**Background**

Working divers fin for long stretches and hold tools out at arm's length, and their hips and shoulders tire first. We are a small firm that builds diving equipment to order for contractors and research teams. We want a powered assist suit, worn with a buoyancy jacket, that helps each hip to kick and each arm to rise. Each suit is set up for one diver.

**Goals**

- Help each hip both ways with 15 N m, and 30 N m at peak, as a mean over a kick from 30° back to 60° forward, at 120°/s. Spread, twist and knee stay the diver's own.
- Bear 2 kg of arm and tool (weight under water) at each upper arm while it is raised to the side. Follow the arm from 10° off hanging to 100°.
- Last one hour of steady finning at 40 kick cycles a minute.
- Fit thighs of 420 to 550 mm girth.

**Constraints**

- Sea water to 150 m (1.5 MPa), IP68.
- If power fails, the limbs must stay free to move. One gloved hand must be able to stop the suit, and a cut stop lead must stop it too.
- Jackets are trade ones, size L, with a flat spine and two holes for M8 bolts, 279 mm apart.
- Cylinders are 184 to 204 mm across, held by 50 mm bands. A full one of 20 kg may be knocked sideways at 3 g.
- At most 24 kg in air without the cylinder. The back unit is at most 600 mm tall with the arms down, so that the diver can sit.
- 20 suits a year, at a manufacturing cost of about €18,000 each.
- We are a precision machine shop with a sewing bench. There is no budget for moulds, and two fitters do all assembly and service.

# The design

**What the diver and the depth ask**

1. *Load cases.* The hip needs 30 N m at peak. An arm raised to the side puts 19.6 N on its cuff, up to 228 mm out from the shoulder drive's axis, which makes 4.5 N m. Water at 1.5 MPa presses on every housing and pushes each output shaft inward.

**Moving a hip without building a hip joint**

2. *Ropes, not leg bars.* A motor at each hip would need 30 N m directly, a pivot on the diver's own axis, and further joints for spread and twist. Ropes to soft thigh wraps leave those motions alone and keep the heavy parts on the back. A front rope pulls the thigh forward and a rear rope pulls it back, with a mean lever of about 120 mm.

3. *One drive for each leg, with two sprung reels.* Both ropes can't share one plain drum, because their summed length changes by an estimated 170 mm between 20° and 100° of hip. A motor for each rope would add two drives of about 1.7 kg and break the mass limit. So each drive turns a hub with two 80 mm reels. A tooth hauls each reel by a pin, and a spiral spring winds the idle rope in by up to 315° (0.875 × 251 mm = 220 mm). The spring's 0.2 N m, less 0.04 of bush drag, keeps 4 N on the rope at 40 mm.

4. *Rope paths.* The front rope runs in a lined sheath over the jacket to a stop on the belt. At a friction of 0.06 round 350°, it passes e^(-0.06 × 6.1) = 0.7 of the pull. The rear rope leaves low on the back plate, under the bladder. Where the ropes turn toward the thigh, they run over ceramic trumpets of 20 mm radius.

**One drive, used four times**

5. *Gearing.* The limbs must stay free without power, so there is no brake and only one planetary stage: sun 12, planets 48, ring 108 teeth, 10 to 1. A 100 to 1 strain wave gear would reflect the rotor's inertia 100 times more strongly. The motor gives 0.9 N m, and 2.0 at peak. At an assumed 90% efficiency that is 8.1 and 18 N m, or 202 and 450 N of rope.

6. *The same unit at the shoulder.* A smaller drive would do there, but the cost aim favours 80 like drives a year over two sorts.

7. *Pressure.* The housings are 6061, 85 mm outside and 80 inside at the cap's seat: 1.5 × 42.5 / 2.5 = 26 MPa of hoop stress. The shaft is 316 with a hard-chromed 34.85 mm seal track. Water pushes it in with 1.5 × 954 mm² = 1.4 kN, which the double-row output bearing takes. Two radial O-rings seal each cap, and two M4 screws jack it off.

**A shoulder with one motor**

8. *Power the lift only.* Driving swing and pitch as well would add four drives and 6.8 kg. The lift axis runs fore and aft. Behind the fork, two 6 mm dowels meet steel sleeves at 5° and 115°; at peak torque each takes 18 / 0.043 = 420 N.

9. *Free hinges.* Swing, pitch and cuff follow the diver. Disc springs give the swing about 3.0 N m of drag, at an assumed friction. With the link at its widest, the side load asks about 19.6 N × 0.147 m = 2.9 N m. Slots with index holes set the links to the diver's width and arm length.

**Hanging hard parts on a soft jacket**

10. *Back plate.* One 4 mm 5052 sheet carries the drives, canisters and cylinder. Its wings sweep back by 15°. Four drives 116 mm apart and a capped canister in one column would stand 448 + 179 = 627 mm tall, so each wing carries a lift drive, a reel drive 116 mm below it and a canister under that.

11. *Clamping.* The two M8 bolts pinch the jacket's spine between an inner plate and two spacers 120 mm wide, which stop the back plate from rocking. The inner plate is 10 mm 6061-T6, because a full cylinder knocked sideways bends its cross bars with 73 N m at each bolt. At 3 mm they would see 1,390 MPa and lean on the diver's back. The pad over the plate stands 7 mm proud of the bladder.

12. *Belt stops.* Each hangs by a strap from the jacket's shoulder strap, so the sheath's thrust doesn't depend on how tight the belt is.

**Power, leads and stopping**

13. *Supply.* A 43.2 V, 5.6 Ah pack (242 Wh) sits in the right canister and the controller in the left one. The pack's wet-mate socket is both main switch and charging port, so no seal is opened to charge.

14. *Plugs only where the diver disconnects:* battery, thighs and keypad. Drive leads go through glands.

15. *Stopping.* Three tall latching knobs sit in series, each with 3.3 Ω. Any loop value other than about 10 Ω cuts motor power in hardware, so a cut lead stops the drives.

**Making it, twenty a year**

- Housings, caps, reels and hubs: turned from 6061 bar, then drilled or milled. The rear bores of a housing are cut in one chucking, which keeps them concentric; the bearing seat, which opens to the front, is trued to them.
- Links and blocks: milled 6061, anodised.
- Gears: 42CrMo4. Sun and planets are hobbed and hardened; the ring is broached.
- Back plate, harness plate and board tray: laser cut, bent where needed.
- Covers, clamps, saddles, belt stops and anchors: sintered PA12, which needs no mould.
- Wraps: neoprene panels, sewn, closed by hook-and-loop straps.
- Bought: jacket, motors, bearings, seals, connectors, load cells and lace dials.

**Assembly and service**

- Build and close each drive on the bench, and test it under vacuum through its plug.
- Screw the drives, sheath blocks and rope outlets to the plate.
- Wind the take-up springs, pin the reels, lead the ropes out, then fit the covers.
- Fit canisters, forks and saddles, then bolt on the jacket.
- Add belt, keypad, arms and wraps, and lace the thigh dials to the ropes.
- For service, the jacket is unbolted first, since it covers the screws. A drive then comes off with its mount screws once the fork and lift stops, or the cover, reels and sheath block, are removed. Its lead must be unplugged at the main board, and loses its board plug so that it can be drawn out through the gland.

**Check against the brief**

- *Hip torque:* to be tested. On the mean lever the front rope gives 202 N × 0.7 × 0.12 m = 17 N m, and 38 at peak, before friction at its trumpet. The rear rope, without a sheath, gives 24 and 54, also before its trumpet. As 120 mm is the mean of both, the front rope's own mean and trumpet loss must be worked out. The front lever is only about 28 mm at 30° back, so the pull starts at 4 N m rated.
- *Hip speed:* met. At 3,200 rpm the rope runs at 1.34 m/s, which gives 390°/s at the longest lever of 197 mm. On 43.2 V the 48 V motor turns about a tenth slower, which still leaves ample room over 120°/s.
- *Arm load:* to be tested. The lift has 8.1 N m for 4.5, but the swing's 3.0 N m of drag has hardly any margin over 2.9, so the knuckle needs a third disc on each side, and must be 1.4 mm thinner to make room for them. An arm held straight ahead lies along the lift axis and gets no help.
- *Arm range:* to be tested on the diver. The stops allow 5° to 115°, but with the arm lowered and swung in, the cuff meets the jacket first. Its clearance at 10° has to be worked out, and the link set to suit.
- *One hour:* to be tested. Four strokes of 17 N m × 1.57 rad, 40 times a minute, are 71 W at the thighs. With 0.7 for the sheath, 0.9 for the gears and an assumed 0.8 for the motor, that is 141 W, or 1.7 hours before arms and electronics. But 0.8 is doubtful at the kick's 600 rpm; the winding's loss there must be calculated.
- *Thigh girth:* met, with about 100 mm of strap lap at 550 mm. The wrap is about 410 mm round inside, so its inner seam then stands open by up to 140 mm under the straps.
- *150 m and IP68:* to be tested under pressure.
- *Free limbs:* to be tested. Nothing locks a joint, but the diver has to turn gears and shaft seals backward, and slip the swing's disc springs. That drag is still to be added up.
- *Stop:* met by layout, with knobs 6 mm taller than the other buttons, and to be tried on every suit.
- *Jacket and cylinders:* met for the bolt pattern (279 mm), diameters and bands (52 mm slots). A 184 mm cylinder leaves about 1 mm at the edges of the 204 mm cradle.
- *Cylinder at 3 g:* to be tested. Each saddle sees 300 N, and its far screws 300 × 182 / (2 × 48) = 570 N. At the jacket's spine the couple is 600 N × 0.244 m = 146 N m, or 73 at each bolt. The inner plate's cross bars, 44 mm high less a 9 mm hole, carry that without the diver's back at 6 × 73,000 / (35 × 10²) = 125 MPa, about half their yield of 240.
- *Mass:* not shown yet. The first estimate was 19 kg, but the pieces add up to about 21.9 of the 24 allowed, and bought parts still have to be weighed.
- *Height:* met, 473 of 600 mm over plate and rope outlets, about 530 with leads.
- *Cost:* not costed. Quotes and hours must be added up against €18,000 and the time of two fitters. The common drive, bought jacket, unpowered hinges and printed nylon serve it.
- *Weak spot:* both rear ropes at peak bend the plate's foot by an estimated 6 mm at 117 MPa, about its fatigue limit in air, which sea water lowers. The foot needs a stiffening flange or thicker sheet, and then a cycling test.

design.py (build123d, millimetres) builds the pieces and their assembly, and ends with product, the parts list, where each made piece names the folder of its shop programs. Its other words: bodies: what moves as one, the first standing still; joins: how the copies of a body hold; joints: a tree, each at 0 in the pose drawn; stops: copies that meet at the end of a range; couples: gears, screws, belts and cables; springs: their two ends; cables: drawn only; order: each copy with the way it comes from, and how far; show: about six seconds of the product at work; stands: false if it is held, hung or bolted down; mounted: what a wall, door or bench holds; part_of: the larger machine; yearly: how many are made in a year; spec: the ratings, loads, sizes and flows of such a product; drives: what moves each axis; tools: tool points with their payload. Part 1 of 5:

FILE: design.py
"""Cable-driven diving exosuit: four hip reels and two shoulder linkages on a buoyancy vest, laid out for 150 m (1.5 MPa)."""

import functools
import math

from build123d import *


RIGHT, LEFT = -1, 1  # the diver's sides, as signs of x
SIDES = (RIGHT, LEFT)
SIDE_NAME = {RIGHT: "right", LEFT: "left"}
CLEAR = {2.5: 2.9, 3: 3.4, 4: 4.5, 5: 5.5, 6: 6.6, 8: 9}  # clearance holes
TUBE_HOLE = 4.2  # locates on its M4 bolt
PITCH = {2.5: 0.45, 3: 0.5, 4: 0.7, 5: 0.8, 6: 1, 8: 1.25, 12: 1.5, 16: 1.5, 20: 1.5}
EDGE = 0.5  # lead-in chamfer

HEM_AT, HANG_TILT = (0, -88, 727), 12
LIFT = {RIGHT: 27, LEFT: 49}  # fork above level
SWING = {RIGHT: 84, LEFT: 57}  # link ahead of the fork
ARM_PITCH = {RIGHT: 4, LEFT: -13}
HIP_POSE = {RIGHT: (7, 7, -10), LEFT: (-2, 13, -6)}  # flexion, spread, twist

# Ranges: the lift and the three free hinges end at their stops, and hip and knee are the diver's
LIFT_RANGE = (5, 115)
SWING_RANGE = (-26.7, 93.1)
PITCH_RANGE = (-44, 95.1)
SWIVEL_RANGE = (-8.4, 128.4)
HIP_RANGE, HIP_SPREAD, HIP_TWIST, KNEE_RANGE = (-30, 100), (-20, 45), (-45, 45), (0, 130)

# Planetary stage, 10 to 1
MODULE, PRESSURE_ANGLE, SHIFT, BACKLASH = 0.6, 20, 0.35, 0.03
SUN_TEETH, PLANET_TEETH, PLANETS = 12, 48, 3
RING_TEETH = SUN_TEETH + 2 * PLANET_TEETH
RATIO = 1 + RING_TEETH / SUN_TEETH
PLANET_ORBIT = MODULE * (SUN_TEETH + PLANET_TEETH) / 2
PLANET_W, RING_W, RING_D, RING_TIGHT = 7, 8, 72, 0.09
PLANET_BEARING, PILOT_BEARING, ROTOR_BEARING, OUTPUT_BEARING = (6, 19, 6), (5, 13, 4), (8, 16, 5), (35, 47, 10)  # 626, 695, 688, 3807
PLANET_PIN_D, PLANET_PIN_DEPTH, PIN_TIGHT, SEAT_TIGHT = 5, 6, 0.03, 0.01
PILOT_FLOAT, HOB_ROOM = 0.3, 11

# Frameless motor
STATOR_D, STATOR_BORE, STACK, WINDING = 76, 47, 12, 4
ROTOR_D, ROTOR_BORE, BOND = 46, 30, 0.04
MOTOR_RATED, MOTOR_PEAK, MOTOR_RPM, GEAR_YIELD = 0.9, 2.0, 3200, 0.9

# Sealed drive: heights along its axis from the mounting face, output ahead
DRIVE_D, NOSE_D, NOSE_Z, OUTPUT_Z = 100, 62, 8, 14
MOUNT_PCD, MOUNT_SCREWS = 86, 6
SEAL_RING_T, SEAL_RING_BORE, SEAL_PCD, SEAL_SCREWS = 2, 36.5, 54, 12
FLANGE_PCD, FLANGE_SCREWS = 24, 8
PILOT_D, PILOT_H = 12, 2
SEAL_W, SPACER_W, CLIP_GROOVE, CLIP_WALL = 7, 3, (33, 1.6), 3.25  # the groove is DIN 471 35
SEAL_TRACK, CHROME, SEAL_SEAT = 34.75, 0.05, 47.03  # with its chrome the track is 34.85: 35 h11 and 47 H8 of DIN 3760, held so that the bearing passes both untouched
FRONT_FLANGE_T, WAIST_D, TUBE_D, REAR_FLANGE_T = 13, 83, 85, 7
BEARING_Z = NOSE_Z - SEAL_W - SPACER_W - OUTPUT_BEARING[2]
CLIP_Z = BEARING_Z + OUTPUT_BEARING[2]
CARRIER_D, CARRIER_TOP, CARRIER_Z = 48, -14.5, -23
RING_Z, PLANET_Z = CARRIER_Z - 0.5, CARRIER_Z - 1
STATOR_Z, PLATE_Z, PLATE_T, PLATE_D, REAR_Z = -39, -56, 6, 78, -76
SHAFT_END_Z, MAGNET, MAGNET_DEPTH = -62, (6, 2.5), 0.5  # the seat only centres the diametric magnet, so that the steel doesn't short its poles
BOARD_T, DRIVER_D, DRIVER_PCD, DRIVER_GAP = 1.6, 68, 60, 5
DRIVER_Z = PLATE_Z - PLATE_T - DRIVER_GAP
WIRE_WAY_D, WIRE_WAY_AT = 9, (0, -30)  # phase leads pass plate and board here
DRIVER_PLUGS = {"supply": (-17, 6), "bus": (-28.5, 4), "phases": (12, -16)}  # their mouths

# End caps and canisters: heights from the mouth; seat 80 H8/f7 with O-rings 76 x 2.5
SEAT_D, SEAT_PLAY, SPIGOT_L, SPIGOT_BORE, LID_T, LID_POCKET = 80, 0.08, 13.5, 72, 12, 5
O_RING, O_GROOVE_W, O_GROOVES = (76, 2.5), 3.4, (4, 9.5)
CAP_PCD, CAP_SCREWS, JACK_D = 92, 6, 4  # two M4 screws jack a cap out of its seals
PORT_D, PORT_BORE, PORT_L, PORT_H, PORT_PCD = 12, 8.4, 12, 14, 59  # M12 x 1.5 penetrators and sockets
PORT_HEX = (16, 17.5, 6)  # across flats, across the turned corners, high: a socket wrench of 22 goes between neighbours
CONTROL_PORTS = ("left lift", "right lift", "right reel", "keypad", "stop", "right thigh", "test", "left thigh", "left reel")  # round the control cap
SUPPLY_D, SUPPLY_PORT, SUPPLY_AT = 9, (16, 11, (22, 24, 7)), (0, 4)  # the yellow lead, and its penetrator amid the others: thread, bore, hexagon
PACK_PORT, PACK_PORT_AT, PACK_BOSS_W = (20, 14, (27, 30, 7)), (0, 14), 32  # the battery's socket, likewise
# Wet-mate connectors: the sleeve's thread and its outside; heights of the sleeve's mouth, the socket's nose and the mated plug
THIGH_PLUG, PACK_PLUG, PLUG_PITCH, PLUG_KEY = (14, 17.5, 18, 24, 44), (25, 32, 11, 19, 42), 1.5, (2, 1.2, 4)
LEAD_PORT, PLUG_PORT, PORT_BOSS = (0, 22), (0, -22), (20, 64)
CANISTER_L, CANISTER_FLOOR = 167, 7
PACK_D, PACK_L, PACK_PAD_T = 79.6, 143, 5
TRAY_T, TRAY_Y, TRAY_FOOT, TRAY_NECK, TRAY_SCREWS = 1.5, -9, (36, 16), 26, ((-12, 7), (12, 7))
MAIN_BOARD, MAIN_Z, MAIN_HOLES, STANDOFF_H, STANDOFF_D = (66, 120), 92, (56, 110), 6, 4.2
MAIN_PLUGS = {"battery": (0, -44), "right lift": (15, -24), "right reel": (26.5, -24), "left lift": (-15, -24), "left reel": (-26.5, -24),
              "right thigh": (-10, 34), "left thigh": (-25, 34), "keypad": (25, 34), "stop": (13.5, 34), "guard": (3, 34),
              "right lift bus": (12, -59), "right reel bus": (20.4, -59), "left lift bus": (-12, -59), "left reel bus": (-20.4, -59)}  # their mouths, which all face the cap
SWITCH_ROW, GAP_PAD = 21, (44, 12)  # the motor rail's transistors, and the pad that takes their heat to the tray
PEG_D, PEG_BACK = 3, 7.15  # pegs of the Mini-Fit Jr. sockets

# Back plate: two wings swept back from a centre strip; wing places are (outward, up) from the lift axis
PLATE_GAUGE, PLATE_BEND_R, TOE_OUT = 4, 6, 15
STRIP_HALF, STRIP_Y, STRIP_Z = 60, 152, (72, 482)  # the foot runs straight across, and carries the rear ropes' outlets at its ends
WING_REACH, LIFT_Z, WING_EDGE, DOME_R, DOME_AT, WING_CORNER = 76, 465, 51, 60, (-4, 4), 12
DOME_NOTCHES = (20, 50)  # for the ties of the lift's lead
HIP_DRIVE_V = -116
HARNESS_Z, HARNESS_SPAN = 125, 279  # two M8 bolts 11 inches apart
HARNESS_PLATE, HARNESS_SPINE, HARNESS_WASHER = (120, 44, 10), 30, (8.4, 16, 1.6)  # a cross bar at each bolt, inside the jacket
HARNESS_SPACER, SPACER_WALL, SPACER_BOSS_D = (2 * STRIP_HALF, 40), 2.5, 20  # it backs the strip from bend to bend
HANG_HOLE_D, HANG_HOLE_Z = 16, 464
CANISTER_AT, CANISTER_OFF, CLAMP_V = (8, -335), 53, (-196, -283)
CLAMP_W, CLAMP_WALL, CLAMP_FOOT, CLAMP_SCREW_SPAN, CLAMP_SLIT, CLAMP_EAR = 18, 5, 56, 40, 3, 7
TANK_D, TANK_Y, SADDLE_Z, SADDLE, SADDLE_SCREWS = 204, 334, (193, 336), (80, 72), (22, 48)  # cylinders of 184 to 204
SADDLE_CORE, SADDLE_WALL, SADDLE_WASHER = 56, 8, (5.3, 10, 1)
BAND_W, BAND_SLOT, BAND_CHEEK = 50, (5, 52), (30, 70)  # the band leaves at the cheek's end, and so passes inside the drives' caps
TAPPING_D, TAPPING_L, TAPPING_PILOT = 3.5, 13, 2.7

# Reel and its cover
ROPE_D, SHEATH_D, LACE_D = 2, 5, 1.5
REEL_R, REEL_RIM_D, REEL_W, REEL_FLANGE, REEL_PLAY = 40, 84, 11, 1, 0.1
REEL_BORE, REEL_CHAMBER, REEL_LAND, CHEEK_Z = 40, 61, 2, 10.3  # a reel runs in its bore and in the mouth of its spring chamber
INNER_BUSH, OUTER_BUSH, REEL_BUSH_FLANGE, REEL_BUSH_PLAY = (36, REEL_BORE, 46), (57, REEL_CHAMBER, 63.6), 0.8, 0.25  # seat, land, flange
HUB_ARBOR, HUB_CHEEK, HUB_RECESS, HUB_SINK, HUB_TURN = 39.4, 2, (35.4, 1.5), (8, 1.5), {RIGHT: 90, LEFT: 225}
DOG, DOG_R, DOG_STOP = (4, 10), 34.3, 22.5  # the reel's pin meets the hub's tooth this far either side of its middle
SPIRAL, SPIRAL_TURNS, TAB_SLOT = (6, 0.5), 7, (7, 3.6)  # take-up spring
ROPE_HOLE_D, ROPE_END, ROPE_STOP, ROPE_LANE = 2.5, 90, (5, 4.4), 8.5
ADJUSTER_THREAD, LOCK_NUT_T = (6, 15), 3
SHEATH_POST, SHEATH_FOOT, SHEATH_FOOT_AT = 16, 6, {RIGHT: (2, 3, 4), LEFT: (0, 4, 5)}  # the foot lies under those mount screws
ROPE_BLOCK, ROPE_BLOCK_SCREWS, ROPE_BLOCK_THREAD = (30, 20, 9.5), 21, 7.5  # wide, long, and high above the rope
TRUMPET_R, TRUMPET_BORE, FAIRLEAD_TURN, FAIRLEAD_SHANK, GLUE_GAP = 20, 2.8, 60, (12, 12), 0.2  # ropes bend at 20 times their diameter
HIP_LEVER = 120  # the mean of both ropes' levers over the kick, -30 to 60 degrees: the front one runs from 28 to 197, the rear from 184 to 74
COVER_HALF, COVER_V, COVER_Z, COVER_WALL, COVER_SLOPE = 47.5, (-300, -52), 46.5, 2.5, 17
COVER_RAMP, COVER_LOW_Z, COVER_ROOF, GUARD_GAP = (-235, -162), 38.5, 3.5, 1.4  # it falls below the reels, to let the belt pass
COVER_PANEL, COVER_RIB = (64, 200, 0.8), (12, 2.5)
COVER_SCREWS, COVER_BOLTS, COVER_FOOT = [(-41, -76), (41, -76)], [(-41, -258), (41, -258)], 6
ROPE_LEAD = {"front": (-60, 1, 54), "rear": (-5, -1, 273)}  # angle of the tangent point, sense, run to the outlet

# Shoulder linkage
FORK_T, FORK_HUB_R, FORK_H, FORK_GAP, FORK_REACH, FORK_FLOOR, FORK_STEP, FORK_RECESS = 22, 19, 50, 28, 70, 11, (22, 32), (33, 4.2)
LIFT_PIN, LIFT_PIN_DEPTH, LIFT_PIN_ANGLE, LIFT_STOP = (6, 16), 9, 25, (4.3, 9, 6)  # two dowels behind the fork meet sleeves under two mount screws
LIFT_STOP_AT, DOWEL_TIGHT = {RIGHT: (0, 3), LEFT: (2, 5)}, 0.02  # which mount screws
KNUCKLE_R, KNUCKLE_L, KNUCKLE_T, KNUCKLE_BORE, HEEL_R, HEEL_ANGLE = 10, 30, 22, 9, 14, -115
SWING_PIN_D, SWING_THREAD = 6, (5, 9.5)  # ISO 7379 shoulder screw
LINK_TUBE_D, LINK_TUBE_WALL, LINK_TUBE_X, TUBE_BOLTS = 16, 2, (12, 68), (16.5, 25.5, 52, 62)
SLIT_W, KNUCKLE_SLIT, SOCKET_SLIT = 1.6, 18, 22
SOCKET_X, SOCKET_DEPTH, SOCKET_T = (46, 68), 22, 24
LINK_H, LINK_T, BEND_X, BEND_R, BEND_ANGLE, LINK_RUN, END_BLOCK = 30, 18, 76, 36, 45, 100, (12, 1.5)
EAR_H, PITCH_STOP_Z, PITCH_STOP = 11, 21, (4.3, 8, 20)
SLOT_W, LINK_SLOT, PIVOT_X = 8.2, (16, 68), 16
INDEX_D, INDEX_DEPTH, INDEX_PITCH, INDEX_ROW, INDEX_WASHER = 2, 3, 6.5, 7, (12, 19, 2)
ARM_W, ARM_L, DOGLEG, ARM_STEP, ARM_SLOT, CUFF_X, TIE_SLOT = 20, 245, (44, 60), 4, (156, 228), 195, (68, 12, 4)
JOURNAL_D, EYE_D, EYE_T, PIN_COLLAR, PIN_CAP, PIN_FLATS, CAP_THREAD = 12, 14, 14, (19, 2), (17, 1.5), 8, 8
BUSH_FLANGE, BUSH_TIGHT, RUN_PLAY = 1, 0.09, 0.2  # an acetal bush's bore closes by the interference once pressed in
PIVOT_TIGHT, PIVOT_PLAY = 0.05, 0.03  # flanged bush ISO 3547 12 x 14 x 15 in H7, on an f7 journal
WAVE, WAVE_GAP = (12.2, 17), 0.7  # wave washer and its fitted height
DISC, DISC_FREE, DISC_NEST, DISC_GAP = (9.2, 18, 0.7), 1.2, 2, 1.5  # disc springs DIN 2093 B 18, nested on each side of the knuckle: one's free height, and the pair's fitted one
SWING_SHIM, BUSH_SPIGOT = (9, 18, 0.5), (8.9, 1.7)  # the spigot centres shim and discs
CUFF_R, CUFF_T, CUFF_W, CUFF_SPAN, CUFF_Z, CUFF_BOSS_D = 51, 4, 84, 62, 70, 26
CUFF_LUG, HOOK_Y, PAD_T, PAD_END, CUFF_FOLD = (38, 30, 8), 43, 8, 62, 25
SLING_W, SLING_T, SLING_END, TAIL_W, TAIL_L, TAIL_HANG = 62, 2, 66, 16, (170, 280), {RIGHT: 24, LEFT: 47}
SNAP_X, SNAP_STRAP_L, SNAP_HOOK = 104, 80, (34, 18)

# Vest: the waist is a superellipse; angles count from the front
WAIST_Y, WAIST_HALF, WAIST_FRONT, WAIST_BACK, WAIST_FULL = -10, 198, 156, 122, 2.5
LOBE_ROWS = [(2, 8, 60, 185), (4, 22, 32, 206), (10, 30, 12, 217), (25, 34, -2, 234), (45, 36, -8, 268), (65, 38, -6, 282),
             (90, 38, 8, 285), (112, 38, 28, 300), (126, 36, 42, 350), (140, 24, 60, 410)]  # angle, thickness, hem, top
POCKET_ANGLES = [(2, 0), (8, 14), (20, 30), (45, 20), (70, 14), (90, 4), (100, 0), (140, 0)]  # angle, bulge
POCKET_HEIGHTS = [(-10, 0.2), (30, 0.8), (75, 1), (130, 0.8), (180, 0.35), (200, 0), (400, 0)]  # height, share of the bulge
BACK_ROWS = [(45, 210, 12), (60, 256, 36), (150, 280, 44), (260, 300, 44), (380, 304, 44), (450, 290, 40), (480, 262, 32), (496, 170, 28), (514, 140, 22), (522, 110, 10)]  # height, width, thickness
BACK_Y, VEST_WALL = 90, 3
SPINE, SPINE_R, SPINE_T = (130, 335), 16, 4  # here the bladder's two skins are welded flat
BACK_PAD_T, QUILT = 17, (38, 25, 4, 2.5)  # pitch, slant, width and depth of the pad's seams
PULL_RING = (44, 27, 3.5)
WAIST_ENDS = {RIGHT: [(-12, -136, 96), (-6, -126, 52), (-8, -120, 12), (-22, -118, -10), (-40, -118, -4), (-50, -122, 30)],
              LEFT: [(16, -134, 96), (22, -120, 56), (30, -112, 14), (36, -114, -12), (40, -128, -20), (42, -140, -4)]}
STRAP_ROWS = [(86, 92, 440, 76, 0, 0), (90, 86, 484, 80, 0, 0), (96, 58, 508, 82, 5, 10), (101, 22, 504, 80, 15, 14), (104, -6, 464, 76, 25, 6),
              (106, -30, 414, 72, 28, 0), (108, -56, 366, 62, 28, 0), (110, -78, 332, 44, 25, 0)]  # x, y, z, width, toe-out, droop
STRAP_T, PIPING_D, RING_WIRE, D_RING_W = 12, 4, 5, 46
HOSE_D, HOSE_ROOT_D, HOSE_RIB = 31, 27, 8
HOSE_UPPER, HOSE_LOWER = [(76, 88, 530), (82, 60, 560), (96, 18, 550), (109, -16, 492), (114, -46, 432)], [(146, -106, 306), (152, -84, 292)]
KEYPAD_AT, KEYPAD_DOWN, KEYPAD_FACE, KEYPAD_SEAT = (122, -100, 366), (0.25, -0.3, -0.9), (0.85, -0.35, 0.4), 32

# Belt and cable stops: stop places are (along the belt, outward, up) from the sheath clamp
WEB_T, BELT_W, FRONT_BELT_W = 1.5, 50, 38
BELT_Z, BELT_TILT, BELT_ROUNDS = 216, 8, ((97, -25, 102), (109, 34, 85))
STOP_ANGLE, STOP_OFF, STOP_SHIFT = 35, 194, -5
STOP_SPAN, STOP_T, STOP_H, STOP_BAR, STOP_BOLT, BAR_D = (-26, 88), 12, 62, -20, 78, 5
STOP_PIN_L, BELT_SPACER = 60, (5.3, 7, BELT_W + 2)
STOP_HOLLOW, STOP_LUG = (42, 44, 8), (-8, 28, 9, 6)  # the hollow back's middle, length and depth; the slotted lug's middle, length, height and thickness
HANGER_W, HANGER_X, HANGER_PIN, HANGER_TOP = 25, 34, (-4, -16), (24, 46.5)  # it loops a pin in the hollow back
SHEATH_CLAMP, CLAMP_SCREWS, STOP_RIBS = (26, 32, 6), (17, 18), (-22, -16.5)
FERRULE, GUIDE_D, GUIDE_TURN = (8, 14, 2), 14, 42  # the sheath's end cap with its floor, and the trumpet below it
FERRULE_ROOM = 0.5  # end play in its printed socket, on the unloaded side
BUCKLE_X, BUCKLE, BUCKLE_BARS, BUCKLE_LOCK_W = -14, (66, 46, 13), {RIGHT: 25, LEFT: 19}, 5
FRONT_LAP, FRONT_TAIL, BELT_LAP = 20, 54, 160  # the sewn laps, the end that is pulled, and the rear belt's laps of hook and loop

# Keypad: y runs from the penetrators to the top
KEYPAD, KEYPAD_R, KEYPAD_WALL, KEYPAD_FLOOR, KEYPAD_POCKET_R = (74, 108, 26), 8, 6, 4, 20
KEYPAD_LID_T, KEYPAD_SCREWS, KEYPAD_PORTS = 8, (60, 94), (-11, 11)
LID_CORD, LID_GROOVE, LID_SEAL_OFF = 2, (2.7, 1.5), 2.7  # O-ring 93 x 2
WINDOW, WINDOW_AT, WINDOW_LAP = (24, 36, 5), (-12, 19), 3
BIG_BUTTONS, SMALL_BUTTONS = [(20, 36), (20, 20), (20, 4)], [(20, -14), (21, -30), (7, -30), (-7, -30), (-21, -30)]
BUTTON_SEAL, BUTTON_GLAND, KEYPAD_VENT = 1, (1.25, 0.75), (14, -37)  # an O-ring under each button's flange; the vacuum test screw
KEY_BOARD, KEY_BOARD_Y, KEY_HOLES, KEY_BOSS_Z = (56, 68), 6, (48, 56), -17
KEY_PLUGS = {"bus": (-11, -29), "keys": (-18, -8), "display": (-12, 26)}  # their mouths
BAND_BAR, BAND_BAR_SPAN, KEYPAD_BAND_W = (14, 88, 2), 76, 60

# Leg wraps: heights from the knee; rows are (height, half width, half depth)
HIP_AT, THIGH_L = (88, -108, 733), 420
WRAP_ROWS = [(-335, 55, 48), (-230, 55, 48), (-180, 58, 49), (-125, 67, 56), (-43, 67, 56), (-36, 69, 58), (36, 69, 58), (48, 73, 62), (225, 73, 62)]
WRAP_T, WRAP_HEM, PEAK_SEAM, WRAP_SIDE_TOP, WRAP_PEAK, KNEECAP_D, KNEE_HALF = 4, -315, 128, 145, 205, 50, 36
STAY_SEAM, STAY_ANGLE = (-96, -236), 56
PANELS = {"Thigh panel": (-1, KNEE_HALF, PEAK_SEAM), "Shin panel": (-1, WRAP_HEM, -KNEE_HALF), "Calf panel": (1, -130, -KNEE_HALF), "Ankle panel": (1, WRAP_HEM, -232)}  # facing, from, to
# Straps: height, degrees of the first round and of the last, and how far each further half turn ends off the wrap
LEG_STRAPS = {"thigh": (72, 70, 120, (0, 5.3, 2.1)), "calf": (-67, 150, 16, (2.1, 2.1, 4.2)), "ankle": (-271, 10, 135, (0, 2.2, 2.1))}
LEG_STRAP_W, LEG_STRAP_T, TAB_R, BINDING_D, WEBBING_W, WEBBING_T, WEBBING_Z = 48, 2, 22, 4.5, 25, 1, 111
DIAL_Z, DIAL, ANCHOR_W, ANCHOR_DROP, ANCHOR_T, ANCHOR_BAR, ANCHOR_BAR_D = 185, (36, 13), 52, 50, 5, -46, 8
LOAD_CELL, LOAD_CELL_SPAN = (30, 8), 18
SENSOR, SENSOR_Z, SENSOR_R, POUCH_T, POUCH_H = (22, 38, 84), 54, 4, 3, 74
SENSOR_LID_T, SENSOR_SCREWS, SENSOR_THREAD = 1.5, (31, 74), 5.5
SENSOR_POCKET, SENSOR_MODULE, CELL_LEADS, CELL_LEAD_D, GROMMET_D = (18, 30, 66), (10, 26, 40), (-12, 12), 2, 4


def polar(r, angle):
    return r * math.cos(math.radians(angle)), r * math.sin(math.radians(angle))


def circle_of(d, count, start=0):
    """Places on a bolt circle."""
    return [polar(d / 2, start + k * 360 / count) for k in range(count)]


def corners_of(w, h, x=0, y=0):
    return [(x + i * w / 2, y + j * h / 2) for i in (-1, 1) for j in (-1, 1)]


def blend(rows, x):
    """The row at x, on curves that pass through all rows and never overshoot them."""
    k = max(0, min(len(rows) - 2, sum(r[0] <= x for r in rows) - 1))
    rate = lambda i, c: (rows[i + 1][c] - rows[i][c]) / (rows[i + 1][0] - rows[i][0])

    def slope(i, c):
        p, q = rate(max(i - 1, 0), c), rate(min(i, len(rows) - 2), c)
        return 2 * p * q / (p + q) if p * q > 0 else 0

    h = rows[k + 1][0] - rows[k][0]
    t = (x - rows[k][0]) / h
    return [(1 + 2 * t) * (1 - t) ** 2 * rows[k][c] + t * (1 - t) ** 2 * h * slope(k, c) + t * t * (3 - 2 * t) * rows[k + 1][c] + t * t * (t - 1) * h * slope(k + 1, c)
            for c in range(1, len(rows[0]))]


def broken(profile):
    """The corners of a half section (r, z); a third number chamfers that corner."""
    points = []
    for before, corner, after in zip(profile[-1:] + profile[:-1], profile, profile[1:] + profile[:1]):
        if len(corner) == 2:
            points.append(corner)
            continue
        for other in (before, after):
            share = corner[2] / math.dist(corner[:2], other[:2])
            points.append(tuple(a + (b - a) * share for a, b in zip(corner[:2], other)))
    return points


def half_section(profile):
    with BuildSketch(Plane.XZ) as section:
        with BuildLine():
            Polyline(*broken(profile), close=True)
        make_face()
    return section.sketch


def turned(profile):
    with BuildPart() as part:
        revolve(half_section(profile), Axis.Z)
    return part.part


def sleeve(bore, outside, length, edge=0.3):
    return turned([(bore / 2, 0, edge), (outside / 2, 0, edge), (outside / 2, length, edge), (bore / 2, length, edge)])


def blind_hole(d, depth, pitch=0, point=140):
    """A drilled hole going down from z = 0; a thread is followed by three pitches of core hole."""
    core, end = (d - pitch) / 2, -depth - 3 * pitch
    steps = [(core, -depth), (core, end)] if pitch else []
    return turned([(0, 0), (d / 2, 0), (d / 2, -depth), *steps, (0, end - core / math.tan(math.radians(point / 2)))])


def tapped_hole(d, depth):
    return blind_hole(d, depth, PITCH[d])


def tooth_flank(teeth, shift, thinner, radii):
    """Half the angle that an involute tooth takes up at each radius."""
    alpha, pitch_r = math.radians(PRESSURE_ANGLE), MODULE * teeth / 2
    involute = lambda a: math.tan(a) - a
    half = (MODULE * (math.pi / 2 + 2 * shift * math.tan(alpha)) - thinner) / 2 / pitch_r + involute(alpha)
    return [(r, math.degrees(half - involute(math.acos(min(1, pitch_r * math.cos(alpha) / r))))) for r in radii]


def gear_radii(teeth, shift):
    return MODULE * (teeth / 2 + shift - 1.25), MODULE * (teeth / 2 + shift + 1)


def gear_outline(teeth, shift):
    root, tip = gear_radii(teeth, shift)
    foot = max(root, MODULE * teeth / 2 * math.cos(math.radians(PRESSURE_ANGLE)))
    flank, edges = tooth_flank(teeth, shift, BACKLASH, (foot, (foot + tip) / 2, tip)), []
    for k in range(teeth):
        mid = k * 360 / teeth
        rise, fall = ([polar(r, mid + side * a) for r, a in flank] for side in (-1, 1))
        gap = [fall[0], polar(root, mid + flank[0][1]), polar(root, mid + 360 / teeth - flank[0][1]), polar(foot, mid + 360 / teeth - flank[0][1])]
        edges += [Edge.make_three_point_arc(*rise), Edge.make_three_point_arc(rise[2], polar(tip, mid), fall[2]), Edge.make_three_point_arc(*fall[::-1])]
        edges += [Edge.make_line(a, b) for a, b in zip(gap, gap[1:]) if math.dist(a, b) > 1e-6]
    return Face(Wire(edges))


def ring_gear_corners():
    """The broach's section: the gaps of the ring, with a tooth of the ring on +x."""
    root, tip = gear_radii(RING_TEETH, -SHIFT)
    flank = tooth_flank(RING_TEETH, -SHIFT, -1.5 * BACKLASH, (root + 0.45 * MODULE, tip + 0.25 * MODULE))
    return [polar(r, (k + 0.5) * 360 / RING_TEETH + side * a) for k in range(RING_TEETH) for side in (-1, 1) for r, a in flank[::-side]]


def over(rounds):
    """The course of a strip drawn over rounds (x, y, radius; a negative radius turns right): start, heading, and moves (straight, radius, angle)."""
    runs = []
    for (x0, y0, r0), (x1, y1, r1) in zip(rounds, rounds[1:]):
        span = math.hypot(x1 - x0, y1 - y0)
        runs.append((math.sqrt(span ** 2 - (r1 - r0) ** 2), math.degrees(math.atan2(y1 - y0, x1 - x0) - math.asin((r1 - r0) / span))))
    moves = [(length, abs(r), math.copysign(math.copysign(1, r) * (then - now) % 360, r)) for (length, now), (_, then), (_, _, r) in zip(runs, runs[1:], rounds[1:])]
    return rounds[0][:2], runs[0][1], moves + [(runs[-1][0], 0, 0)]


def course_edges(course, aside=0):
    """The lines and arcs that run beside a course, to its left."""
    at, heading, moves = Vector(course[0]), course[1], course[2]
    beside, edges = lambda p, h: p + Vector(polar(aside, h + 90)), []
    for length, radius, angle in moves:
        edges.append(Edge.make_line(beside(at, heading), beside(at := at + Vector(polar(length, heading)), heading)))
        if angle:
            inward = math.copysign(90, angle)
            centre = at + Vector(polar(radius, heading + inward))
            on_arc = lambda turn: centre - Vector(polar(radius, heading + turn + inward))
            edges.append(Edge.make_three_point_arc(*(beside(on_arc(turn), heading + turn) for turn in (0, angle / 2, angle))))
            at, heading = on_arc(angle), heading + angle
    return edges


def strip_section(course, thickness):
    left, right = course_edges(course, thickness / 2), course_edges(course, -thickness / 2)
    return Face(Wire([*left, Edge.make_line(left[-1] @ 1, right[-1] @ 1), *right, Edge.make_line(right[0] @ 0, left[0] @ 0)]))


def strip(course, thickness, width):
    """Webbing or sheet that follows a course, its width along z."""
    with BuildPart() as part:
        extrude(strip_section(course, thickness), width / 2, both=True)
    return part.part


def rings_along(path, rings):
    """Circles square to a path, for each (share of its length, diameter)."""
    outlines, across = [], Plane((0, 0, 0), z_dir=path % 0).x_dir
    for t, d in rings:
        along = path % t
        across = (across - along * across.dot(along)).normalized()
        outlines.append(Wire.make_circle(d / 2, Plane(path @ t, x_dir=across, z_dir=along)))
    return outlines


def cord(points, d):
    """A round cord through points."""
    steps = round(1.5 * len(points))
    return padded(rings_along(Edge.make_spline([Vector(p) for p in points]), [(k / steps, d) for k in range(steps + 1)]))


def pillow(plane, width, thickness):
    """The outline of a padded panel."""
    with BuildSketch() as outline:
        SlotOverall(width, thickness)
    return plane * outline.wire()


def padded(outlines):
    with BuildPart() as part:
        add(Solid.make_loft(outlines, ruled=True))
    return part.part


def mirrored(shape):
    with BuildPart() as part:
        add(shape.mirror(Plane.YZ))
    return part.part


def spot(place, *at):
    return (place * Pos(*at)).position


def way(place, *along):
    return spot(place, *along) - place.position


# Frames
TORSO = Pos(*HEM_AT) * Rot(-HANG_TILT, 0, 0)
FLIP = Rot(180, 0, 0)
UPRIGHT = Rot(90, 0, 0)  # z forward, y up


def wing(side):
    """On the wing's rear face at the lift axis, in the torso."""
    return Pos(side * STRIP_HALF, STRIP_Y, LIFT_Z) * Rot(0, 0, side * TOE_OUT) * UPRIGHT * Pos(side * WING_REACH, 0, 0)


def on_wing(side, u, v, z=0):
    return TORSO * wing(side) * Pos(side * u, v, z)


# Sealed drive: the same unit turns both reels and both shoulders
OUTPUT_SEAT, OUTPUT_JOURNAL = OUTPUT_BEARING[1] - SEAT_TIGHT, OUTPUT_BEARING[0] + SEAT_TIGHT
HOUSING = [(SEAL_SEAT / 2, NOSE_Z, EDGE), (NOSE_D / 2, NOSE_Z, EDGE), (NOSE_D / 2, 0), (DRIVE_D / 2, 0, EDGE), (DRIVE_D / 2, -FRONT_FLANGE_T),
           (WAIST_D / 2, -FRONT_FLANGE_T), (WAIST_D / 2, PLATE_Z + 2), (TUBE_D / 2, PLATE_Z + 2), (TUBE_D / 2, REAR_Z + REAR_FLANGE_T),
           (DRIVE_D / 2, REAR_Z + REAR_FLANGE_T), (DRIVE_D / 2, REAR_Z, EDGE), (SEAT_D / 2, REAR_Z, 1), (SEAT_D / 2, PLATE_Z - PLATE_T),
           (PLATE_D / 2, PLATE_Z - PLATE_T, 0.3), (PLATE_D / 2, PLATE_Z), (STATOR_D / 2, PLATE_Z, 0.3), (STATOR_D / 2, STATOR_Z), (RING_D / 2, STATOR_Z, EDGE),
           (RING_D / 2, RING_Z), (RING_D / 2 - 2.5, RING_Z), (RING_D / 2 - 2.5, BEARING_Z - 2), (OUTPUT_BEARING[1] / 2 - 1.7, BEARING_Z - 2),
           (OUTPUT_BEARING[1] / 2 - 1.7, BEARING_Z), (OUTPUT_SEAT / 2, BEARING_Z), (OUTPUT_SEAT / 2, CLIP_Z), (SEAL_SEAT / 2, CLIP_Z + 1)]
MOUNT_HOLES, SEAL_HOLES = circle_of(MOUNT_PCD, MOUNT_SCREWS, 30), circle_of(SEAL_PCD, SEAL_SCREWS, 15)
CAP_HOLES, FLANGE_HOLES = circle_of(CAP_PCD, CAP_SCREWS), circle_of(FLANGE_PCD, FLANGE_SCREWS, 22.5)
JACK_HOLES = circle_of(CAP_PCD, 2, 30)
PLANET_HOLES, DRIVER_HOLES = circle_of(2 * PLANET_ORBIT, PLANETS), circle_of(DRIVER_PCD, 3, 90)
MOUNT_THREAD, SEAL_THREAD, FLANGE_THREAD = 7.5, 7.5, 9.5  # depths


def make_drive_housing():
    with BuildPart() as part:
        revolve(half_section(HOUSING), Axis.Z)
        with Locations(*MOUNT_HOLES):
            add(tapped_hole(4, MOUNT_THREAD), mode=Mode.SUBTRACT)
        with Locations(*[(x, y, NOSE_Z) for x, y in SEAL_HOLES]):
            add(tapped_hole(3, SEAL_THREAD), mode=Mode.SUBTRACT)
        with Locations(*[(x, y, REAR_Z) for x, y in CAP_HOLES]):
            Hole(3 / 2, REAR_FLANGE_T)
    return part.part


def cap_profile(pocket):
    """What the pocket takes from the floor stands out behind it, so that the ports keep their thread."""
    spigot, root = (SEAT_D - SEAT_PLAY) / 2, O_RING[0] / 2
    grooves = [p for z in O_GROOVES for p in ((spigot, z - O_GROOVE_W / 2), (root, z - O_GROOVE_W / 2), (root, z + O_GROOVE_W / 2), (spigot, z + O_GROOVE_W / 2))]
    boss = [(PORT_BOSS[1] / 2, -LID_T - pocket), (PORT_BOSS[1] / 2, -LID_T)] if pocket else []
    return [(0, -LID_T - pocket), *boss, (DRIVE_D / 2, -LID_T, 1), (DRIVE_D / 2, 0, EDGE), (spigot, 0), *grooves, (spigot, SPIGOT_L, 1), (SPIGOT_BORE / 2, SPIGOT_L, EDGE), (SPIGOT_BORE / 2, -pocket), (0, -pocket)]


END_CAP, CONTROL_CAP, PORT_Z = cap_profile(LID_POCKET), cap_profile(0), -LID_T - LID_POCKET
CONTROL_HOLES = {**dict(zip(CONTROL_PORTS, circle_of(PORT_PCD, len(CONTROL_PORTS), 90))), "battery": SUPPLY_AT}
TRAY_THREAD = 6


def make_end_cap(boss_w=PORT_BOSS[0], lead_at=LEAD_PORT, lead_d=PORT_D):
    with BuildPart() as part:
        revolve(half_section(END_CAP), Axis.Z)
        with Locations(*[(side * (boss_w + DRIVE_D) / 2, 0, -LID_T) for side in SIDES]):
            Box(DRIVE_D, DRIVE_D, LID_POCKET, align=(Align.CENTER, Align.CENTER, Align.MAX), mode=Mode.SUBTRACT)
        with Locations(*CAP_HOLES):
            Hole(CLEAR[3] / 2)
        with Locations(*JACK_HOLES):
            Hole(JACK_D / 2)
        with Locations(lead_at):
            Hole(lead_d / 2)
        with Locations(PLUG_PORT):
            Hole(PORT_D / 2)
    return part.part


def make_battery_cap():
    return make_end_cap(PACK_BOSS_W, PACK_PORT_AT, PACK_PORT[0])


PILOT_SEAT, ROTOR_SEAT = PILOT_BEARING[1] - SEAT_TIGHT, ROTOR_BEARING[1] + BOND / 2
ROTOR_JOURNAL, PLANET_JOURNAL = (size[0] + SEAT_TIGHT / 2 for size in (ROTOR_BEARING, PLANET_BEARING))  # k5
PILOT_JOURNAL = PILOT_BEARING[0] - SEAT_TIGHT  # g6: one ring of each of the sun's bearings slides home, so that no press force crosses the balls
PILOT_FLOOR = CARRIER_Z + PILOT_BEARING[2] + PILOT_FLOAT  # the rotor bearing alone locates the sun
OUTPUT_SHAFT = [(0, OUTPUT_Z + PILOT_H), (PILOT_D / 2 - 0.02, OUTPUT_Z + PILOT_H, 0.3), (PILOT_D / 2 - 0.02, OUTPUT_Z), (SEAL_TRACK / 2, OUTPUT_Z, 1),
                (SEAL_TRACK / 2, CLIP_Z + CLIP_GROOVE[1]), (CLIP_GROOVE[0] / 2, CLIP_Z + CLIP_GROOVE[1]), (CLIP_GROOVE[0] / 2, CLIP_Z), (OUTPUT_JOURNAL / 2, CLIP_Z),
                (OUTPUT_JOURNAL / 2, BEARING_Z), (OUTPUT_BEARING[0] / 2 + 2, BEARING_Z), (OUTPUT_BEARING[0] / 2 + 2, CARRIER_TOP), (CARRIER_D / 2, CARRIER_TOP, EDGE),
                (CARRIER_D / 2, CARRIER_Z, EDGE), (PILOT_SEAT / 2, CARRIER_Z, 0.3), (PILOT_SEAT / 2, PILOT_FLOOR),
                (5, PILOT_FLOOR), (5, CARRIER_Z + 8), (0, CARRIER_Z + 8)]


def make_output_shaft():
    """Output flange, hard-chromed seal track and planet carrier in one."""
    with BuildPart() as part:
        revolve(half_section(OUTPUT_SHAFT), Axis.Z)
        with Locations(*[(x, y, OUTPUT_Z) for x, y in FLANGE_HOLES]):
            add(tapped_hole(4, FLANGE_THREAD), mode=Mode.SUBTRACT)
        with Locations(*[Pos(x, y, CARRIER_Z) * FLIP for x, y in PLANET_HOLES]):
            add(blind_hole(PLANET_PIN_D, PLANET_PIN_DEPTH + 1.2), mode=Mode.SUBTRACT)
    return part.part


SUN_TIP, SUN_END_Z, SUN_NECK_D = gear_radii(SUN_TEETH, SHIFT)[1], RING_Z - RING_W, 6
HUB_Z = SUN_END_Z - HOB_ROOM
SUN_SHAFT = [(0, CARRIER_Z + PILOT_BEARING[2]), (PILOT_JOURNAL / 2, CARRIER_Z + PILOT_BEARING[2], 0.3), (PILOT_JOURNAL / 2, CARRIER_Z), (SUN_TIP, CARRIER_Z),
             (SUN_TIP, SUN_END_Z), (SUN_NECK_D / 2, SUN_END_Z), (SUN_NECK_D / 2, HUB_Z), (ROTOR_BORE / 2, HUB_Z, EDGE), (ROTOR_BORE / 2, STATOR_Z - STACK),
             (ROTOR_BORE / 2 + 1.5, STATOR_Z - STACK), (ROTOR_BORE / 2 + 1.5, STATOR_Z - STACK - 2), (5, STATOR_Z - STACK - 2, 0.8), (5, PLATE_Z), (ROTOR_JOURNAL / 2, PLATE_Z),
             (ROTOR_JOURNAL / 2, SHAFT_END_Z, 0.2), (MAGNET[0] / 2 + 0.05, SHAFT_END_Z), (MAGNET[0] / 2 + 0.05, SHAFT_END_Z + MAGNET_DEPTH), (0, SHAFT_END_Z + MAGNET_DEPTH)]


def tooth_gaps(teeth, shift, z):
    with BuildSketch(Plane.XY.offset(z)) as gaps:
        Circle(gear_radii(teeth, shift)[1] + 1)
        add(gear_outline(teeth, shift), mode=Mode.SUBTRACT)
    return gaps.sketch


def make_sun_shaft():
    """Carries the rotor; the sun is cut on it."""
    with BuildPart() as part:
        revolve(half_section([(r + 0.1 * (r == SUN_TIP), *rest) for r, *rest in SUN_SHAFT]), Axis.Z)
        extrude(tooth_gaps(SUN_TEETH, SHIFT, SUN_END_Z), CARRIER_Z - SUN_END_Z, mode=Mode.SUBTRACT)
    return part.part


PLANET_SEAT = PLANET_BEARING[1] - SEAT_TIGHT
PLANET_BORE = [(PLANET_BEARING[1] / 2 - 1.2, -PLANET_W), (PLANET_BEARING[1] / 2 - 1.2, -PLANET_BEARING[2]), (PLANET_SEAT / 2, -PLANET_BEARING[2]), (PLANET_SEAT / 2, 0, 0.3)]
PLANET_TIP = gear_radii(PLANET_TEETH, -SHIFT)[1]
PLANET = [*PLANET_BORE, (PLANET_TIP, 0), (PLANET_TIP, -PLANET_W)]


def make_planet():
    with BuildPart() as part:
        extrude(gear_outline(PLANET_TEETH, -SHIFT), PLANET_W, dir=(0, 0, -1))
        revolve(half_section([*PLANET_BORE[:-1], (PLANET_SEAT / 2, -0.3), (PLANET_SEAT / 2 + 0.3, 0), (0, 0), (0, -PLANET_W)]), Axis.Z, mode=Mode.SUBTRACT)
    return part.part


PLANET_SHIM = (PLANET_BEARING[0] + 0.1, 9, CARRIER_Z - PLANET_Z)
PIN_JOURNAL = PLANET_SHIM[2] + PLANET_BEARING[2]
PLANET_PIN = [(0, PLANET_PIN_DEPTH), ((PLANET_PIN_D + PIN_TIGHT) / 2, PLANET_PIN_DEPTH, 0.3), ((PLANET_PIN_D + PIN_TIGHT) / 2, 0), (PLANET_JOURNAL / 2, 0),
              (PLANET_JOURNAL / 2, -PIN_JOURNAL), (4.5, -PIN_JOURNAL), (4.5, -PIN_JOURNAL - 1.5), (0, -PIN_JOURNAL - 1.5)]


def make_planet_pin():
    return turned(PLANET_PIN)


RING_BORE_R = math.hypot(*ring_gear_corners()[0]) - 0.05
RING_GEAR = [(RING_BORE_R, 0), ((RING_D + RING_TIGHT) / 2, 0, EDGE), ((RING_D + RING_TIGHT) / 2, -RING_W), (RING_BORE_R, -RING_W)]


def make_ring_gear():
    """Its rim has a straight knurl that bites into the housing; drawn smooth"""
    with BuildPart() as part:
        revolve(half_section(RING_GEAR), Axis.Z)
        with BuildSketch():
            Polygon(*ring_gear_corners(), align=None)
        extrude(amount=-RING_W, mode=Mode.SUBTRACT)
    return part.part


SEAL_SPACER = [(OUTPUT_BEARING[1] / 2 - 1.7, 0), (OUTPUT_BEARING[1] / 2 - 0.05, 0, 0.3), (OUTPUT_BEARING[1] / 2 - 0.05, SPACER_W), (SEAL_RING_BORE / 2, SPACER_W),
               (SEAL_RING_BORE / 2, SPACER_W - 1), (OUTPUT_BEARING[1] / 2 - 1.7, SPACER_W - 1)]


def make_seal_spacer():
    """Backs the shaft seal against the water and passes over the circlip."""
    return turned(SEAL_SPACER)


def make_seal_ring():
    with BuildPart() as part:
        with BuildSketch():
            Circle(NOSE_D / 2)
            Circle(SEAL_RING_BORE / 2, mode=Mode.SUBTRACT)
            with Locations(*SEAL_HOLES):
                Circle(CLEAR[3] / 2, mode=Mode.SUBTRACT)
        extrude(amount=SEAL_RING_T)
    return part.part


BEARING_PLATE = [(ROTOR_SEAT / 2, 0, 0.3), ((PLATE_D + RING_TIGHT) / 2, 0, EDGE), ((PLATE_D + RING_TIGHT) / 2, -PLATE_T), (ROTOR_BEARING[1] / 2 - 1.5, -PLATE_T),
                 (ROTOR_BEARING[1] / 2 - 1.5, -ROTOR_BEARING[2]), (ROTOR_SEAT / 2, -ROTOR_BEARING[2])]
PLATE_WINDOWS, PLATE_WINDOW_D = [polar(21, 30), polar(21, 150)], 16


def make_bearing_plate():
    with BuildPart() as part:
        revolve(half_section(BEARING_PLATE), Axis.Z)
        with Locations(*DRIVER_HOLES):
            Hole(2.5 / 2)
        with Locations(WIRE_WAY_AT):
            Hole(WIRE_WAY_D / 2)
        with Locations(*PLATE_WINDOWS):
            Hole(PLATE_WINDOW_D / 2)
    return part.part

def make_lead_bush():
    """Snaps into the plate, and keeps the phase leads off its edge."""
    r = WIRE_WAY_D / 2
    return turned([(r - 0.8, -0.5), (r + 0.7, -0.5), (r + 0.7, 0), (r - 0.05, 0), (r - 0.05, PLATE_T), (r + 0.35, PLATE_T), (r - 0.2, PLATE_T + 0.8), (r - 0.8, PLATE_T + 0.8)])


def driver_outline():
    with BuildSketch() as outline:
        Circle(DRIVER_D / 2)
        with Locations((WIRE_WAY_AT[0], WIRE_WAY_AT[1] - WIRE_WAY_D / 2)):
            SlotCenterToCenter(WIRE_WAY_D, WIRE_WAY_D, rotation=90, mode=Mode.SUBTRACT)
    return outline.sketch


def make_driver_board():
    with BuildPart() as part:
        extrude(driver_outline(), BOARD_T)
        with Locations(*DRIVER_HOLES):
            Hole(2.7 / 2)
    return part.part


def make_stator():
    """Laminations with a potted winding head on each side."""
    outer, inner = STATOR_D / 2 - BOND / 2, STATOR_BORE / 2
    return turned([(inner, 0), (inner + 1.5, 0), (inner + 1.5, WINDING, 1), (outer - 3, WINDING, 1), (outer - 3, 0), (outer, 0, 0.3), (outer, -STACK), (outer - 3, -STACK),
                   (outer - 3, -STACK - WINDING, 1), (inner + 1.5, -STACK - WINDING, 1), (inner + 1.5, -STACK), (inner, -STACK)])


def make_rotor():
    return sleeve(ROTOR_BORE + BOND, ROTOR_D, STACK)


def make_shaft_seal():
    """Its pressure lip points to the water, behind a lip that keeps the grit off; drawn as one"""
    shaft, bore = OUTPUT_BEARING[0] / 2, OUTPUT_BEARING[1] / 2
    return turned([(shaft + 0.4, 0), (bore + 0.12, 0, EDGE), (bore + 0.12, SEAL_W), (bore - 1.8, SEAL_W), (bore - 1.8, 2), (shaft + 2, 2), (shaft + 1.8, SEAL_W - 1),
                   (shaft + 0.4, SEAL_W - 1), (shaft - 0.25, SEAL_W - 2.2), (shaft + 0.4, 2)])


def make_circlip():
    """A spiral ring, which has no lugs: it turns 2 clear of the spacer, on the bearing's inner ring alone."""
    with BuildPart() as part:
        with BuildSketch():
            Circle(CLIP_GROOVE[0] / 2 + CLIP_WALL)
            Circle(CLIP_GROOVE[0] / 2, mode=Mode.SUBTRACT)
            Rectangle(CLIP_GROOVE[0], 3, align=(Align.MIN, Align.CENTER), mode=Mode.SUBTRACT)
        extrude(amount=CLIP_GROOVE[1] - 0.1)
    return part.part


def make_bearing_ring(size, outer):
    """Balls and cage aren't drawn"""
    bore, outside, width = size
    race = bore + (outside - bore) * (0.42 if size == OUTPUT_BEARING else 0.325)
    if outer:
        return turned([(race / 2, 0), (outside / 2, 0, 0.3), (outside / 2, width, 0.3), (race / 2, width)])
    return turned([(bore / 2, 0, 0.3), (race / 2, 0), (race / 2, width), (bore / 2, width, 0.3)])


def make_o_ring(bore, section):
    with BuildPart() as part:
        Torus((bore + section) / 2, section / 2)
    return part.part


def port_fitting(nose_d, high, d=PORT_D, bore=PORT_BORE, hexagon=PORT_HEX):
    """The face seal under the hexagon, the lead's seal and the contacts aren't drawn"""
    with BuildPart() as part:
        with BuildSketch():
            RegularPolygon(hexagon[0] / 2, 6, major_radius=False)
            Circle(hexagon[1] / 2, mode=Mode.INTERSECT)
        extrude(amount=hexagon[2])
        revolve(half_section([(0, -PORT_L), (d / 2, -PORT_L, 0.8), (d / 2, 1), (nose_d / 2, 2), (nose_d / 2, high, 0.8), (0, high)]), Axis.Z)
        if bore:
            Hole(bore / 2)
    return part.part


def make_penetrator():
    return port_fitting(PORT_D, PORT_H)


def make_supply_penetrator():
    return port_fitting(SUPPLY_PORT[0], PORT_H, *SUPPLY_PORT)


def make_test_plug():
    return port_fitting(PORT_D, PORT_HEX[2] + 1, bore=0)


def make_socket(plug, d=PORT_D, bore=PORT_BORE, hexagon=PORT_HEX):
    """Its keyway lets the plug in one way only."""
    nose_d, _, _, nose_z, _ = plug
    with BuildPart() as part:
        add(port_fitting(nose_d, nose_z, d, bore, hexagon))
        with Locations((0, 0, nose_z)):
            Box(PLUG_KEY[0], bore / 2 + PLUG_KEY[1], PLUG_KEY[2], align=(Align.CENTER, Align.MIN, Align.MAX), mode=Mode.SUBTRACT)
    return part.part


def make_plug(plug, bore=PORT_BORE):
    """Moulded on its lead. The fluted sleeve turns on the keyed body, and is screwed home by hand; drawn as one"""
    nose_d, outside, mouth, nose_z, high = plug
    shoulder = nose_z + 9
    with BuildPart() as part:
        revolve(half_section([(nose_d / 2, mouth), (outside / 2, mouth, EDGE), (outside / 2, shoulder, 1), (nose_d / 2, shoulder), (bore / 2 + 1, high), (bore / 2, high), (bore / 2, nose_z), (nose_d / 2, nose_z)]), Axis.Z)
        with PolarLocations(outside / 2 + 1, 12):
            Hole(1.6)
        with Locations((0, bore / 2 + 0.1, nose_z)):
            Box(*(size - 0.2 for size in PLUG_KEY), align=(Align.CENTER, Align.MIN, Align.MAX))
    return part.part


# Screws and nuts
HEADS = {"socket": {2.5: (4.5, 2.5, 2), 3: (5.5, 3, 2.5), 4: (7, 4, 3), 5: (8.5, 5, 4)}, "button": {3: (5.7, 1.65, 2), 4: (7.6, 2.2, 2.5), 5: (9.5, 2.75, 3), 8: (14, 4.4, 5)},
         "pan": {2.9: (5.5, 2.4, 2), TAPPING_D: (6.7, 2.9, 2.5)}}  # across, high, key
NUTS = {4: (7, 3.2, 5), 5: (8, 4.7, 6.2), 6: (10, 5.2, 7), 8: (13, 6.8, 9.2)}  # across flats, hexagon, with the insert


def make_screw(head, d, length):
    across, high, key = HEADS[head][d]
    crown = [(across / 2, high, high / 10)] if head == "socket" else [(across / 2, high * 0.2), (across * 0.42, high * 0.62), (across * 0.28, high)]
    with BuildPart() as part:
        revolve(half_section([(0, -length), (d / 2, -length, d * 0.12), (d / 2, 0), (across / 2, 0), *crown, (0, high)]), Axis.Z)
        with BuildSketch(Plane.XY.offset(high)):
            RegularPolygon(key / 2, 6, major_radius=False)
        extrude(amount=-high * 0.55, mode=Mode.SUBTRACT)
    return part.part


def make_shoulder_screw():
    d, length = SWING_THREAD
    with BuildPart() as part:
        revolve(half_section([(0, -FORK_H - length), (d / 2, -FORK_H - length, EDGE), (d / 2, -FORK_H), (SWING_PIN_D / 2 - 0.015, -FORK_H), (SWING_PIN_D / 2 - 0.015, 0),
                              (5, 0), (5, 4.5, EDGE), (0, 4.5)]), Axis.Z)
        with BuildSketch(Plane.XY.offset(4.5)):
            RegularPolygon(3 / 2, 6, major_radius=False)
        extrude(amount=-2.5, mode=Mode.SUBTRACT)
    return part.part


def make_dowel(d, length):
    return turned([(0, 0), (d / 2, 0, d / 10), (d / 2, length, d / 10), (0, length)])


def make_thin_nut():
    with BuildPart() as part:
        with BuildSketch():
            RegularPolygon(NUTS[6][0] / 2, 6, major_radius=False)
            Circle(6 / 2, mode=Mode.SUBTRACT)
        extrude(amount=LOCK_NUT_T)
    return part.part


def make_lock_nut(d):
    flats, hexagon, high = NUTS[d]
    with BuildPart() as part:
        with BuildSketch():
            RegularPolygon(flats / 2, 6, major_radius=False)
        extrude(amount=hexagon)
        revolve(half_section([(0, 0), (flats * 0.47, 0), (flats * 0.47, high, 0.6), (0, high)]), Axis.Z)
        Hole(d / 2)
    return part.part


# Back unit
WING_FOOT = STRIP_Z[0] - LIFT_Z
HARNESS_HOLES = [(0, HARNESS_Z), (0, HARNESS_Z + HARNESS_SPAN)]
SADDLE_HOLES = [p for z in SADDLE_Z for p in corners_of(*SADDLE_SCREWS, y=z)]
BAND_X = (SADDLE_CORE + BAND_SLOT[0]) / 2
CLAMP_HOLES = [(CANISTER_AT[0] + k * CLAMP_SCREW_SPAN / 2, v) for v in CLAMP_V for k in (-1, 1)]


def wing_outline():
    """The left wing, from a little inside its bend."""
    root, neck = -WING_REACH - 8, STRIP_Z[1] - LIFT_Z
    with BuildSketch() as outline:
        Polygon((root, WING_FOOT), (WING_EDGE, WING_FOOT), (WING_EDGE, neck), (root, neck), align=None)
        fillet([v for v in outline.vertices() if v.X > root + 1 and v.Y < 0], WING_CORNER)
        with Locations(DOME_AT):
            Circle(DOME_R)
            with Locations(*[polar(DOME_R + 1, angle) for angle in DOME_NOTCHES]):
                Circle(3.5, mode=Mode.SUBTRACT)
        for v in (0, HIP_DRIVE_V):
            with Locations((0, v)):
                Circle(NOSE_D / 2 + 0.25, mode=Mode.SUBTRACT)
            with Locations(*[(x, y + v) for x, y in MOUNT_HOLES]):
                Circle(CLEAR[4] / 2, mode=Mode.SUBTRACT)
        with Locations(*COVER_BOLTS, *[tuple(spot(rope_line("rear", ROPE_LEAD["rear"][2]), *hole))[:2] for hole in ROPE_BLOCK_HOLES]):
            Circle(CLEAR[4] / 2, mode=Mode.SUBTRACT)
        with Locations(*COVER_SCREWS, *CLAMP_HOLES):
            Circle(4 / 2, mode=Mode.SUBTRACT)
    return outline.sketch


def strip_outline(half):
    with BuildSketch() as outline:
        with Locations((0, sum(STRIP_Z) / 2)):
            Rectangle(2 * half, STRIP_Z[1] - STRIP_Z[0])
        with Locations(*HARNESS_HOLES):
            Circle(CLEAR[8] / 2, mode=Mode.SUBTRACT)
        with Locations(*SADDLE_HOLES):
            Circle(CLEAR[5] / 2, mode=Mode.SUBTRACT)
        with Locations(*[(side * BAND_X, z) for side in SIDES for z in SADDLE_Z]):
            SlotCenterToCenter(BAND_SLOT[1], BAND_SLOT[0], rotation=90, mode=Mode.SUBTRACT)
        with Locations((0, HANG_HOLE_Z)):
            Circle(HANG_HOLE_D / 2, mode=Mode.SUBTRACT)
        with Locations((0, sum(SADDLE_Z) / 2)):
            SlotOverall(60, 40, rotation=90, mode=Mode.SUBTRACT)  # drain
    return outline.sketch


BEND_SETBACK = PLATE_BEND_R * math.tan(math.radians(TOE_OUT / 2))


def make_back_plate():
    course = ((0, STRIP_Y - PLATE_GAUGE / 2), 0, [(STRIP_HALF - BEND_SETBACK, PLATE_BEND_R + PLATE_GAUGE / 2, TOE_OUT), (WING_REACH + DOME_R, 0, 0)])
    with BuildPart() as blank:
        extrude(Plane(wing(LEFT) * Pos(0, 0, -10)) * wing_outline(), 20)
        extrude(Plane.XZ.offset(-STRIP_Y - 5) * strip_outline(STRIP_HALF - 4), 15)
    with BuildPart() as part:
        extrude(strip_section(course, PLATE_GAUGE), 2 * LIFT_Z, dir=(0, 0, 1))
        add(blank.part, mode=Mode.INTERSECT)
        mirror(about=Plane.YZ)
    return part.part


SPINE_Z, SPACER_L = HARNESS_Z + HARNESS_SPAN / 2, STRIP_Y - PLATE_GAUGE - BACK_Y - SPINE_T / 2


def make_harness_plate():
    """Lies inside the jacket, and clamps its spine against the two spacers."""
    with BuildPart() as part:
        with BuildSketch() as outline:
            Rectangle(HARNESS_SPINE, HARNESS_SPAN)
            with Locations((0, -HARNESS_SPAN / 2), (0, HARNESS_SPAN / 2)):
                Rectangle(*HARNESS_PLATE[:2])
                Circle(CLEAR[8] / 2, mode=Mode.SUBTRACT)
            fillet([v for v in outline.vertices() if abs(v.X) > CLEAR[8]], 14)
        extrude(amount=HARNESS_PLATE[2])
    return part.part


def make_harness_spacer():
    """Holds the back plate off the bladder; its width keeps the plate from rocking about the bolts."""
    with BuildPart() as part:
        with BuildSketch():
            SlotOverall(*HARNESS_SPACER)
            SlotOverall(*(size - 2 * SPACER_WALL for size in HARNESS_SPACER), mode=Mode.SUBTRACT)
            Rectangle(HARNESS_SPACER[0] - SPACER_WALL, SPACER_WALL)
            Rectangle(SPACER_WALL, HARNESS_SPACER[1] - SPACER_WALL)
            Circle(SPACER_BOSS_D / 2)
        extrude(amount=SPACER_L)
        Hole(CLEAR[8] / 2)
        with Locations(*[Pos(side * HARNESS_SPACER[0] / 4, 0, SPACER_L / 2) * UPRIGHT for side in SIDES]):
            Cylinder(7, HARNESS_SPACER[1], mode=Mode.SUBTRACT)  # it floods and drains here
    return part.part


# Each rope has a reel of its own, back to back on the hub. The hub's tooth hauls a reel by its pin; a spiral spring winds the idle
# reel on ahead of the tooth, by up to 220 of rope. Both ropes' paths add up to 767 at 20 degrees of hip, 694 at -30 and 598 at 100.
# A reel runs on two acetal bushes, one at each side of the rope's working turns, and between their flanges; so its pull doesn't tip it,
# and it never touches its neighbour. The bushes drag the idle reel with 0.04 N m, against 0.2 of its spring.
REEL_LIFT = REEL_BUSH_FLANGE + REEL_PLAY
REEL_BUSH_L, HUB_H, TOOTH_R, TAKE_UP = REEL_LIFT + REEL_LAND, CHEEK_Z + 2 * REEL_LIFT + HUB_CHEEK, DOG_R + 1, 360 - 2 * DOG_STOP
REEL_Z, GROOVE_R, COUNTER_R, CHEEK_FACE = OUTPUT_Z - HUB_RECESS[1] + HUB_H, REEL_R - ROPE_D / 2, DOG_R + 2.8, HUB_H - HUB_CHEEK
REEL = [(REEL_BORE / 2, 0, 0.2), (REEL_RIM_D / 2, 0, 0.2), (REEL_RIM_D / 2, REEL_FLANGE), (GROOVE_R, REEL_FLANGE), (GROOVE_R, REEL_W - REEL_FLANGE), (REEL_RIM_D / 2, REEL_W - REEL_FLANGE),
        (REEL_RIM_D / 2, REEL_W, 0.2), (COUNTER_R, REEL_W), (COUNTER_R, CHEEK_Z), (REEL_CHAMBER / 2, CHEEK_Z, 0.2), (REEL_CHAMBER / 2, REEL_LAND), (REEL_BORE / 2, REEL_LAND)]
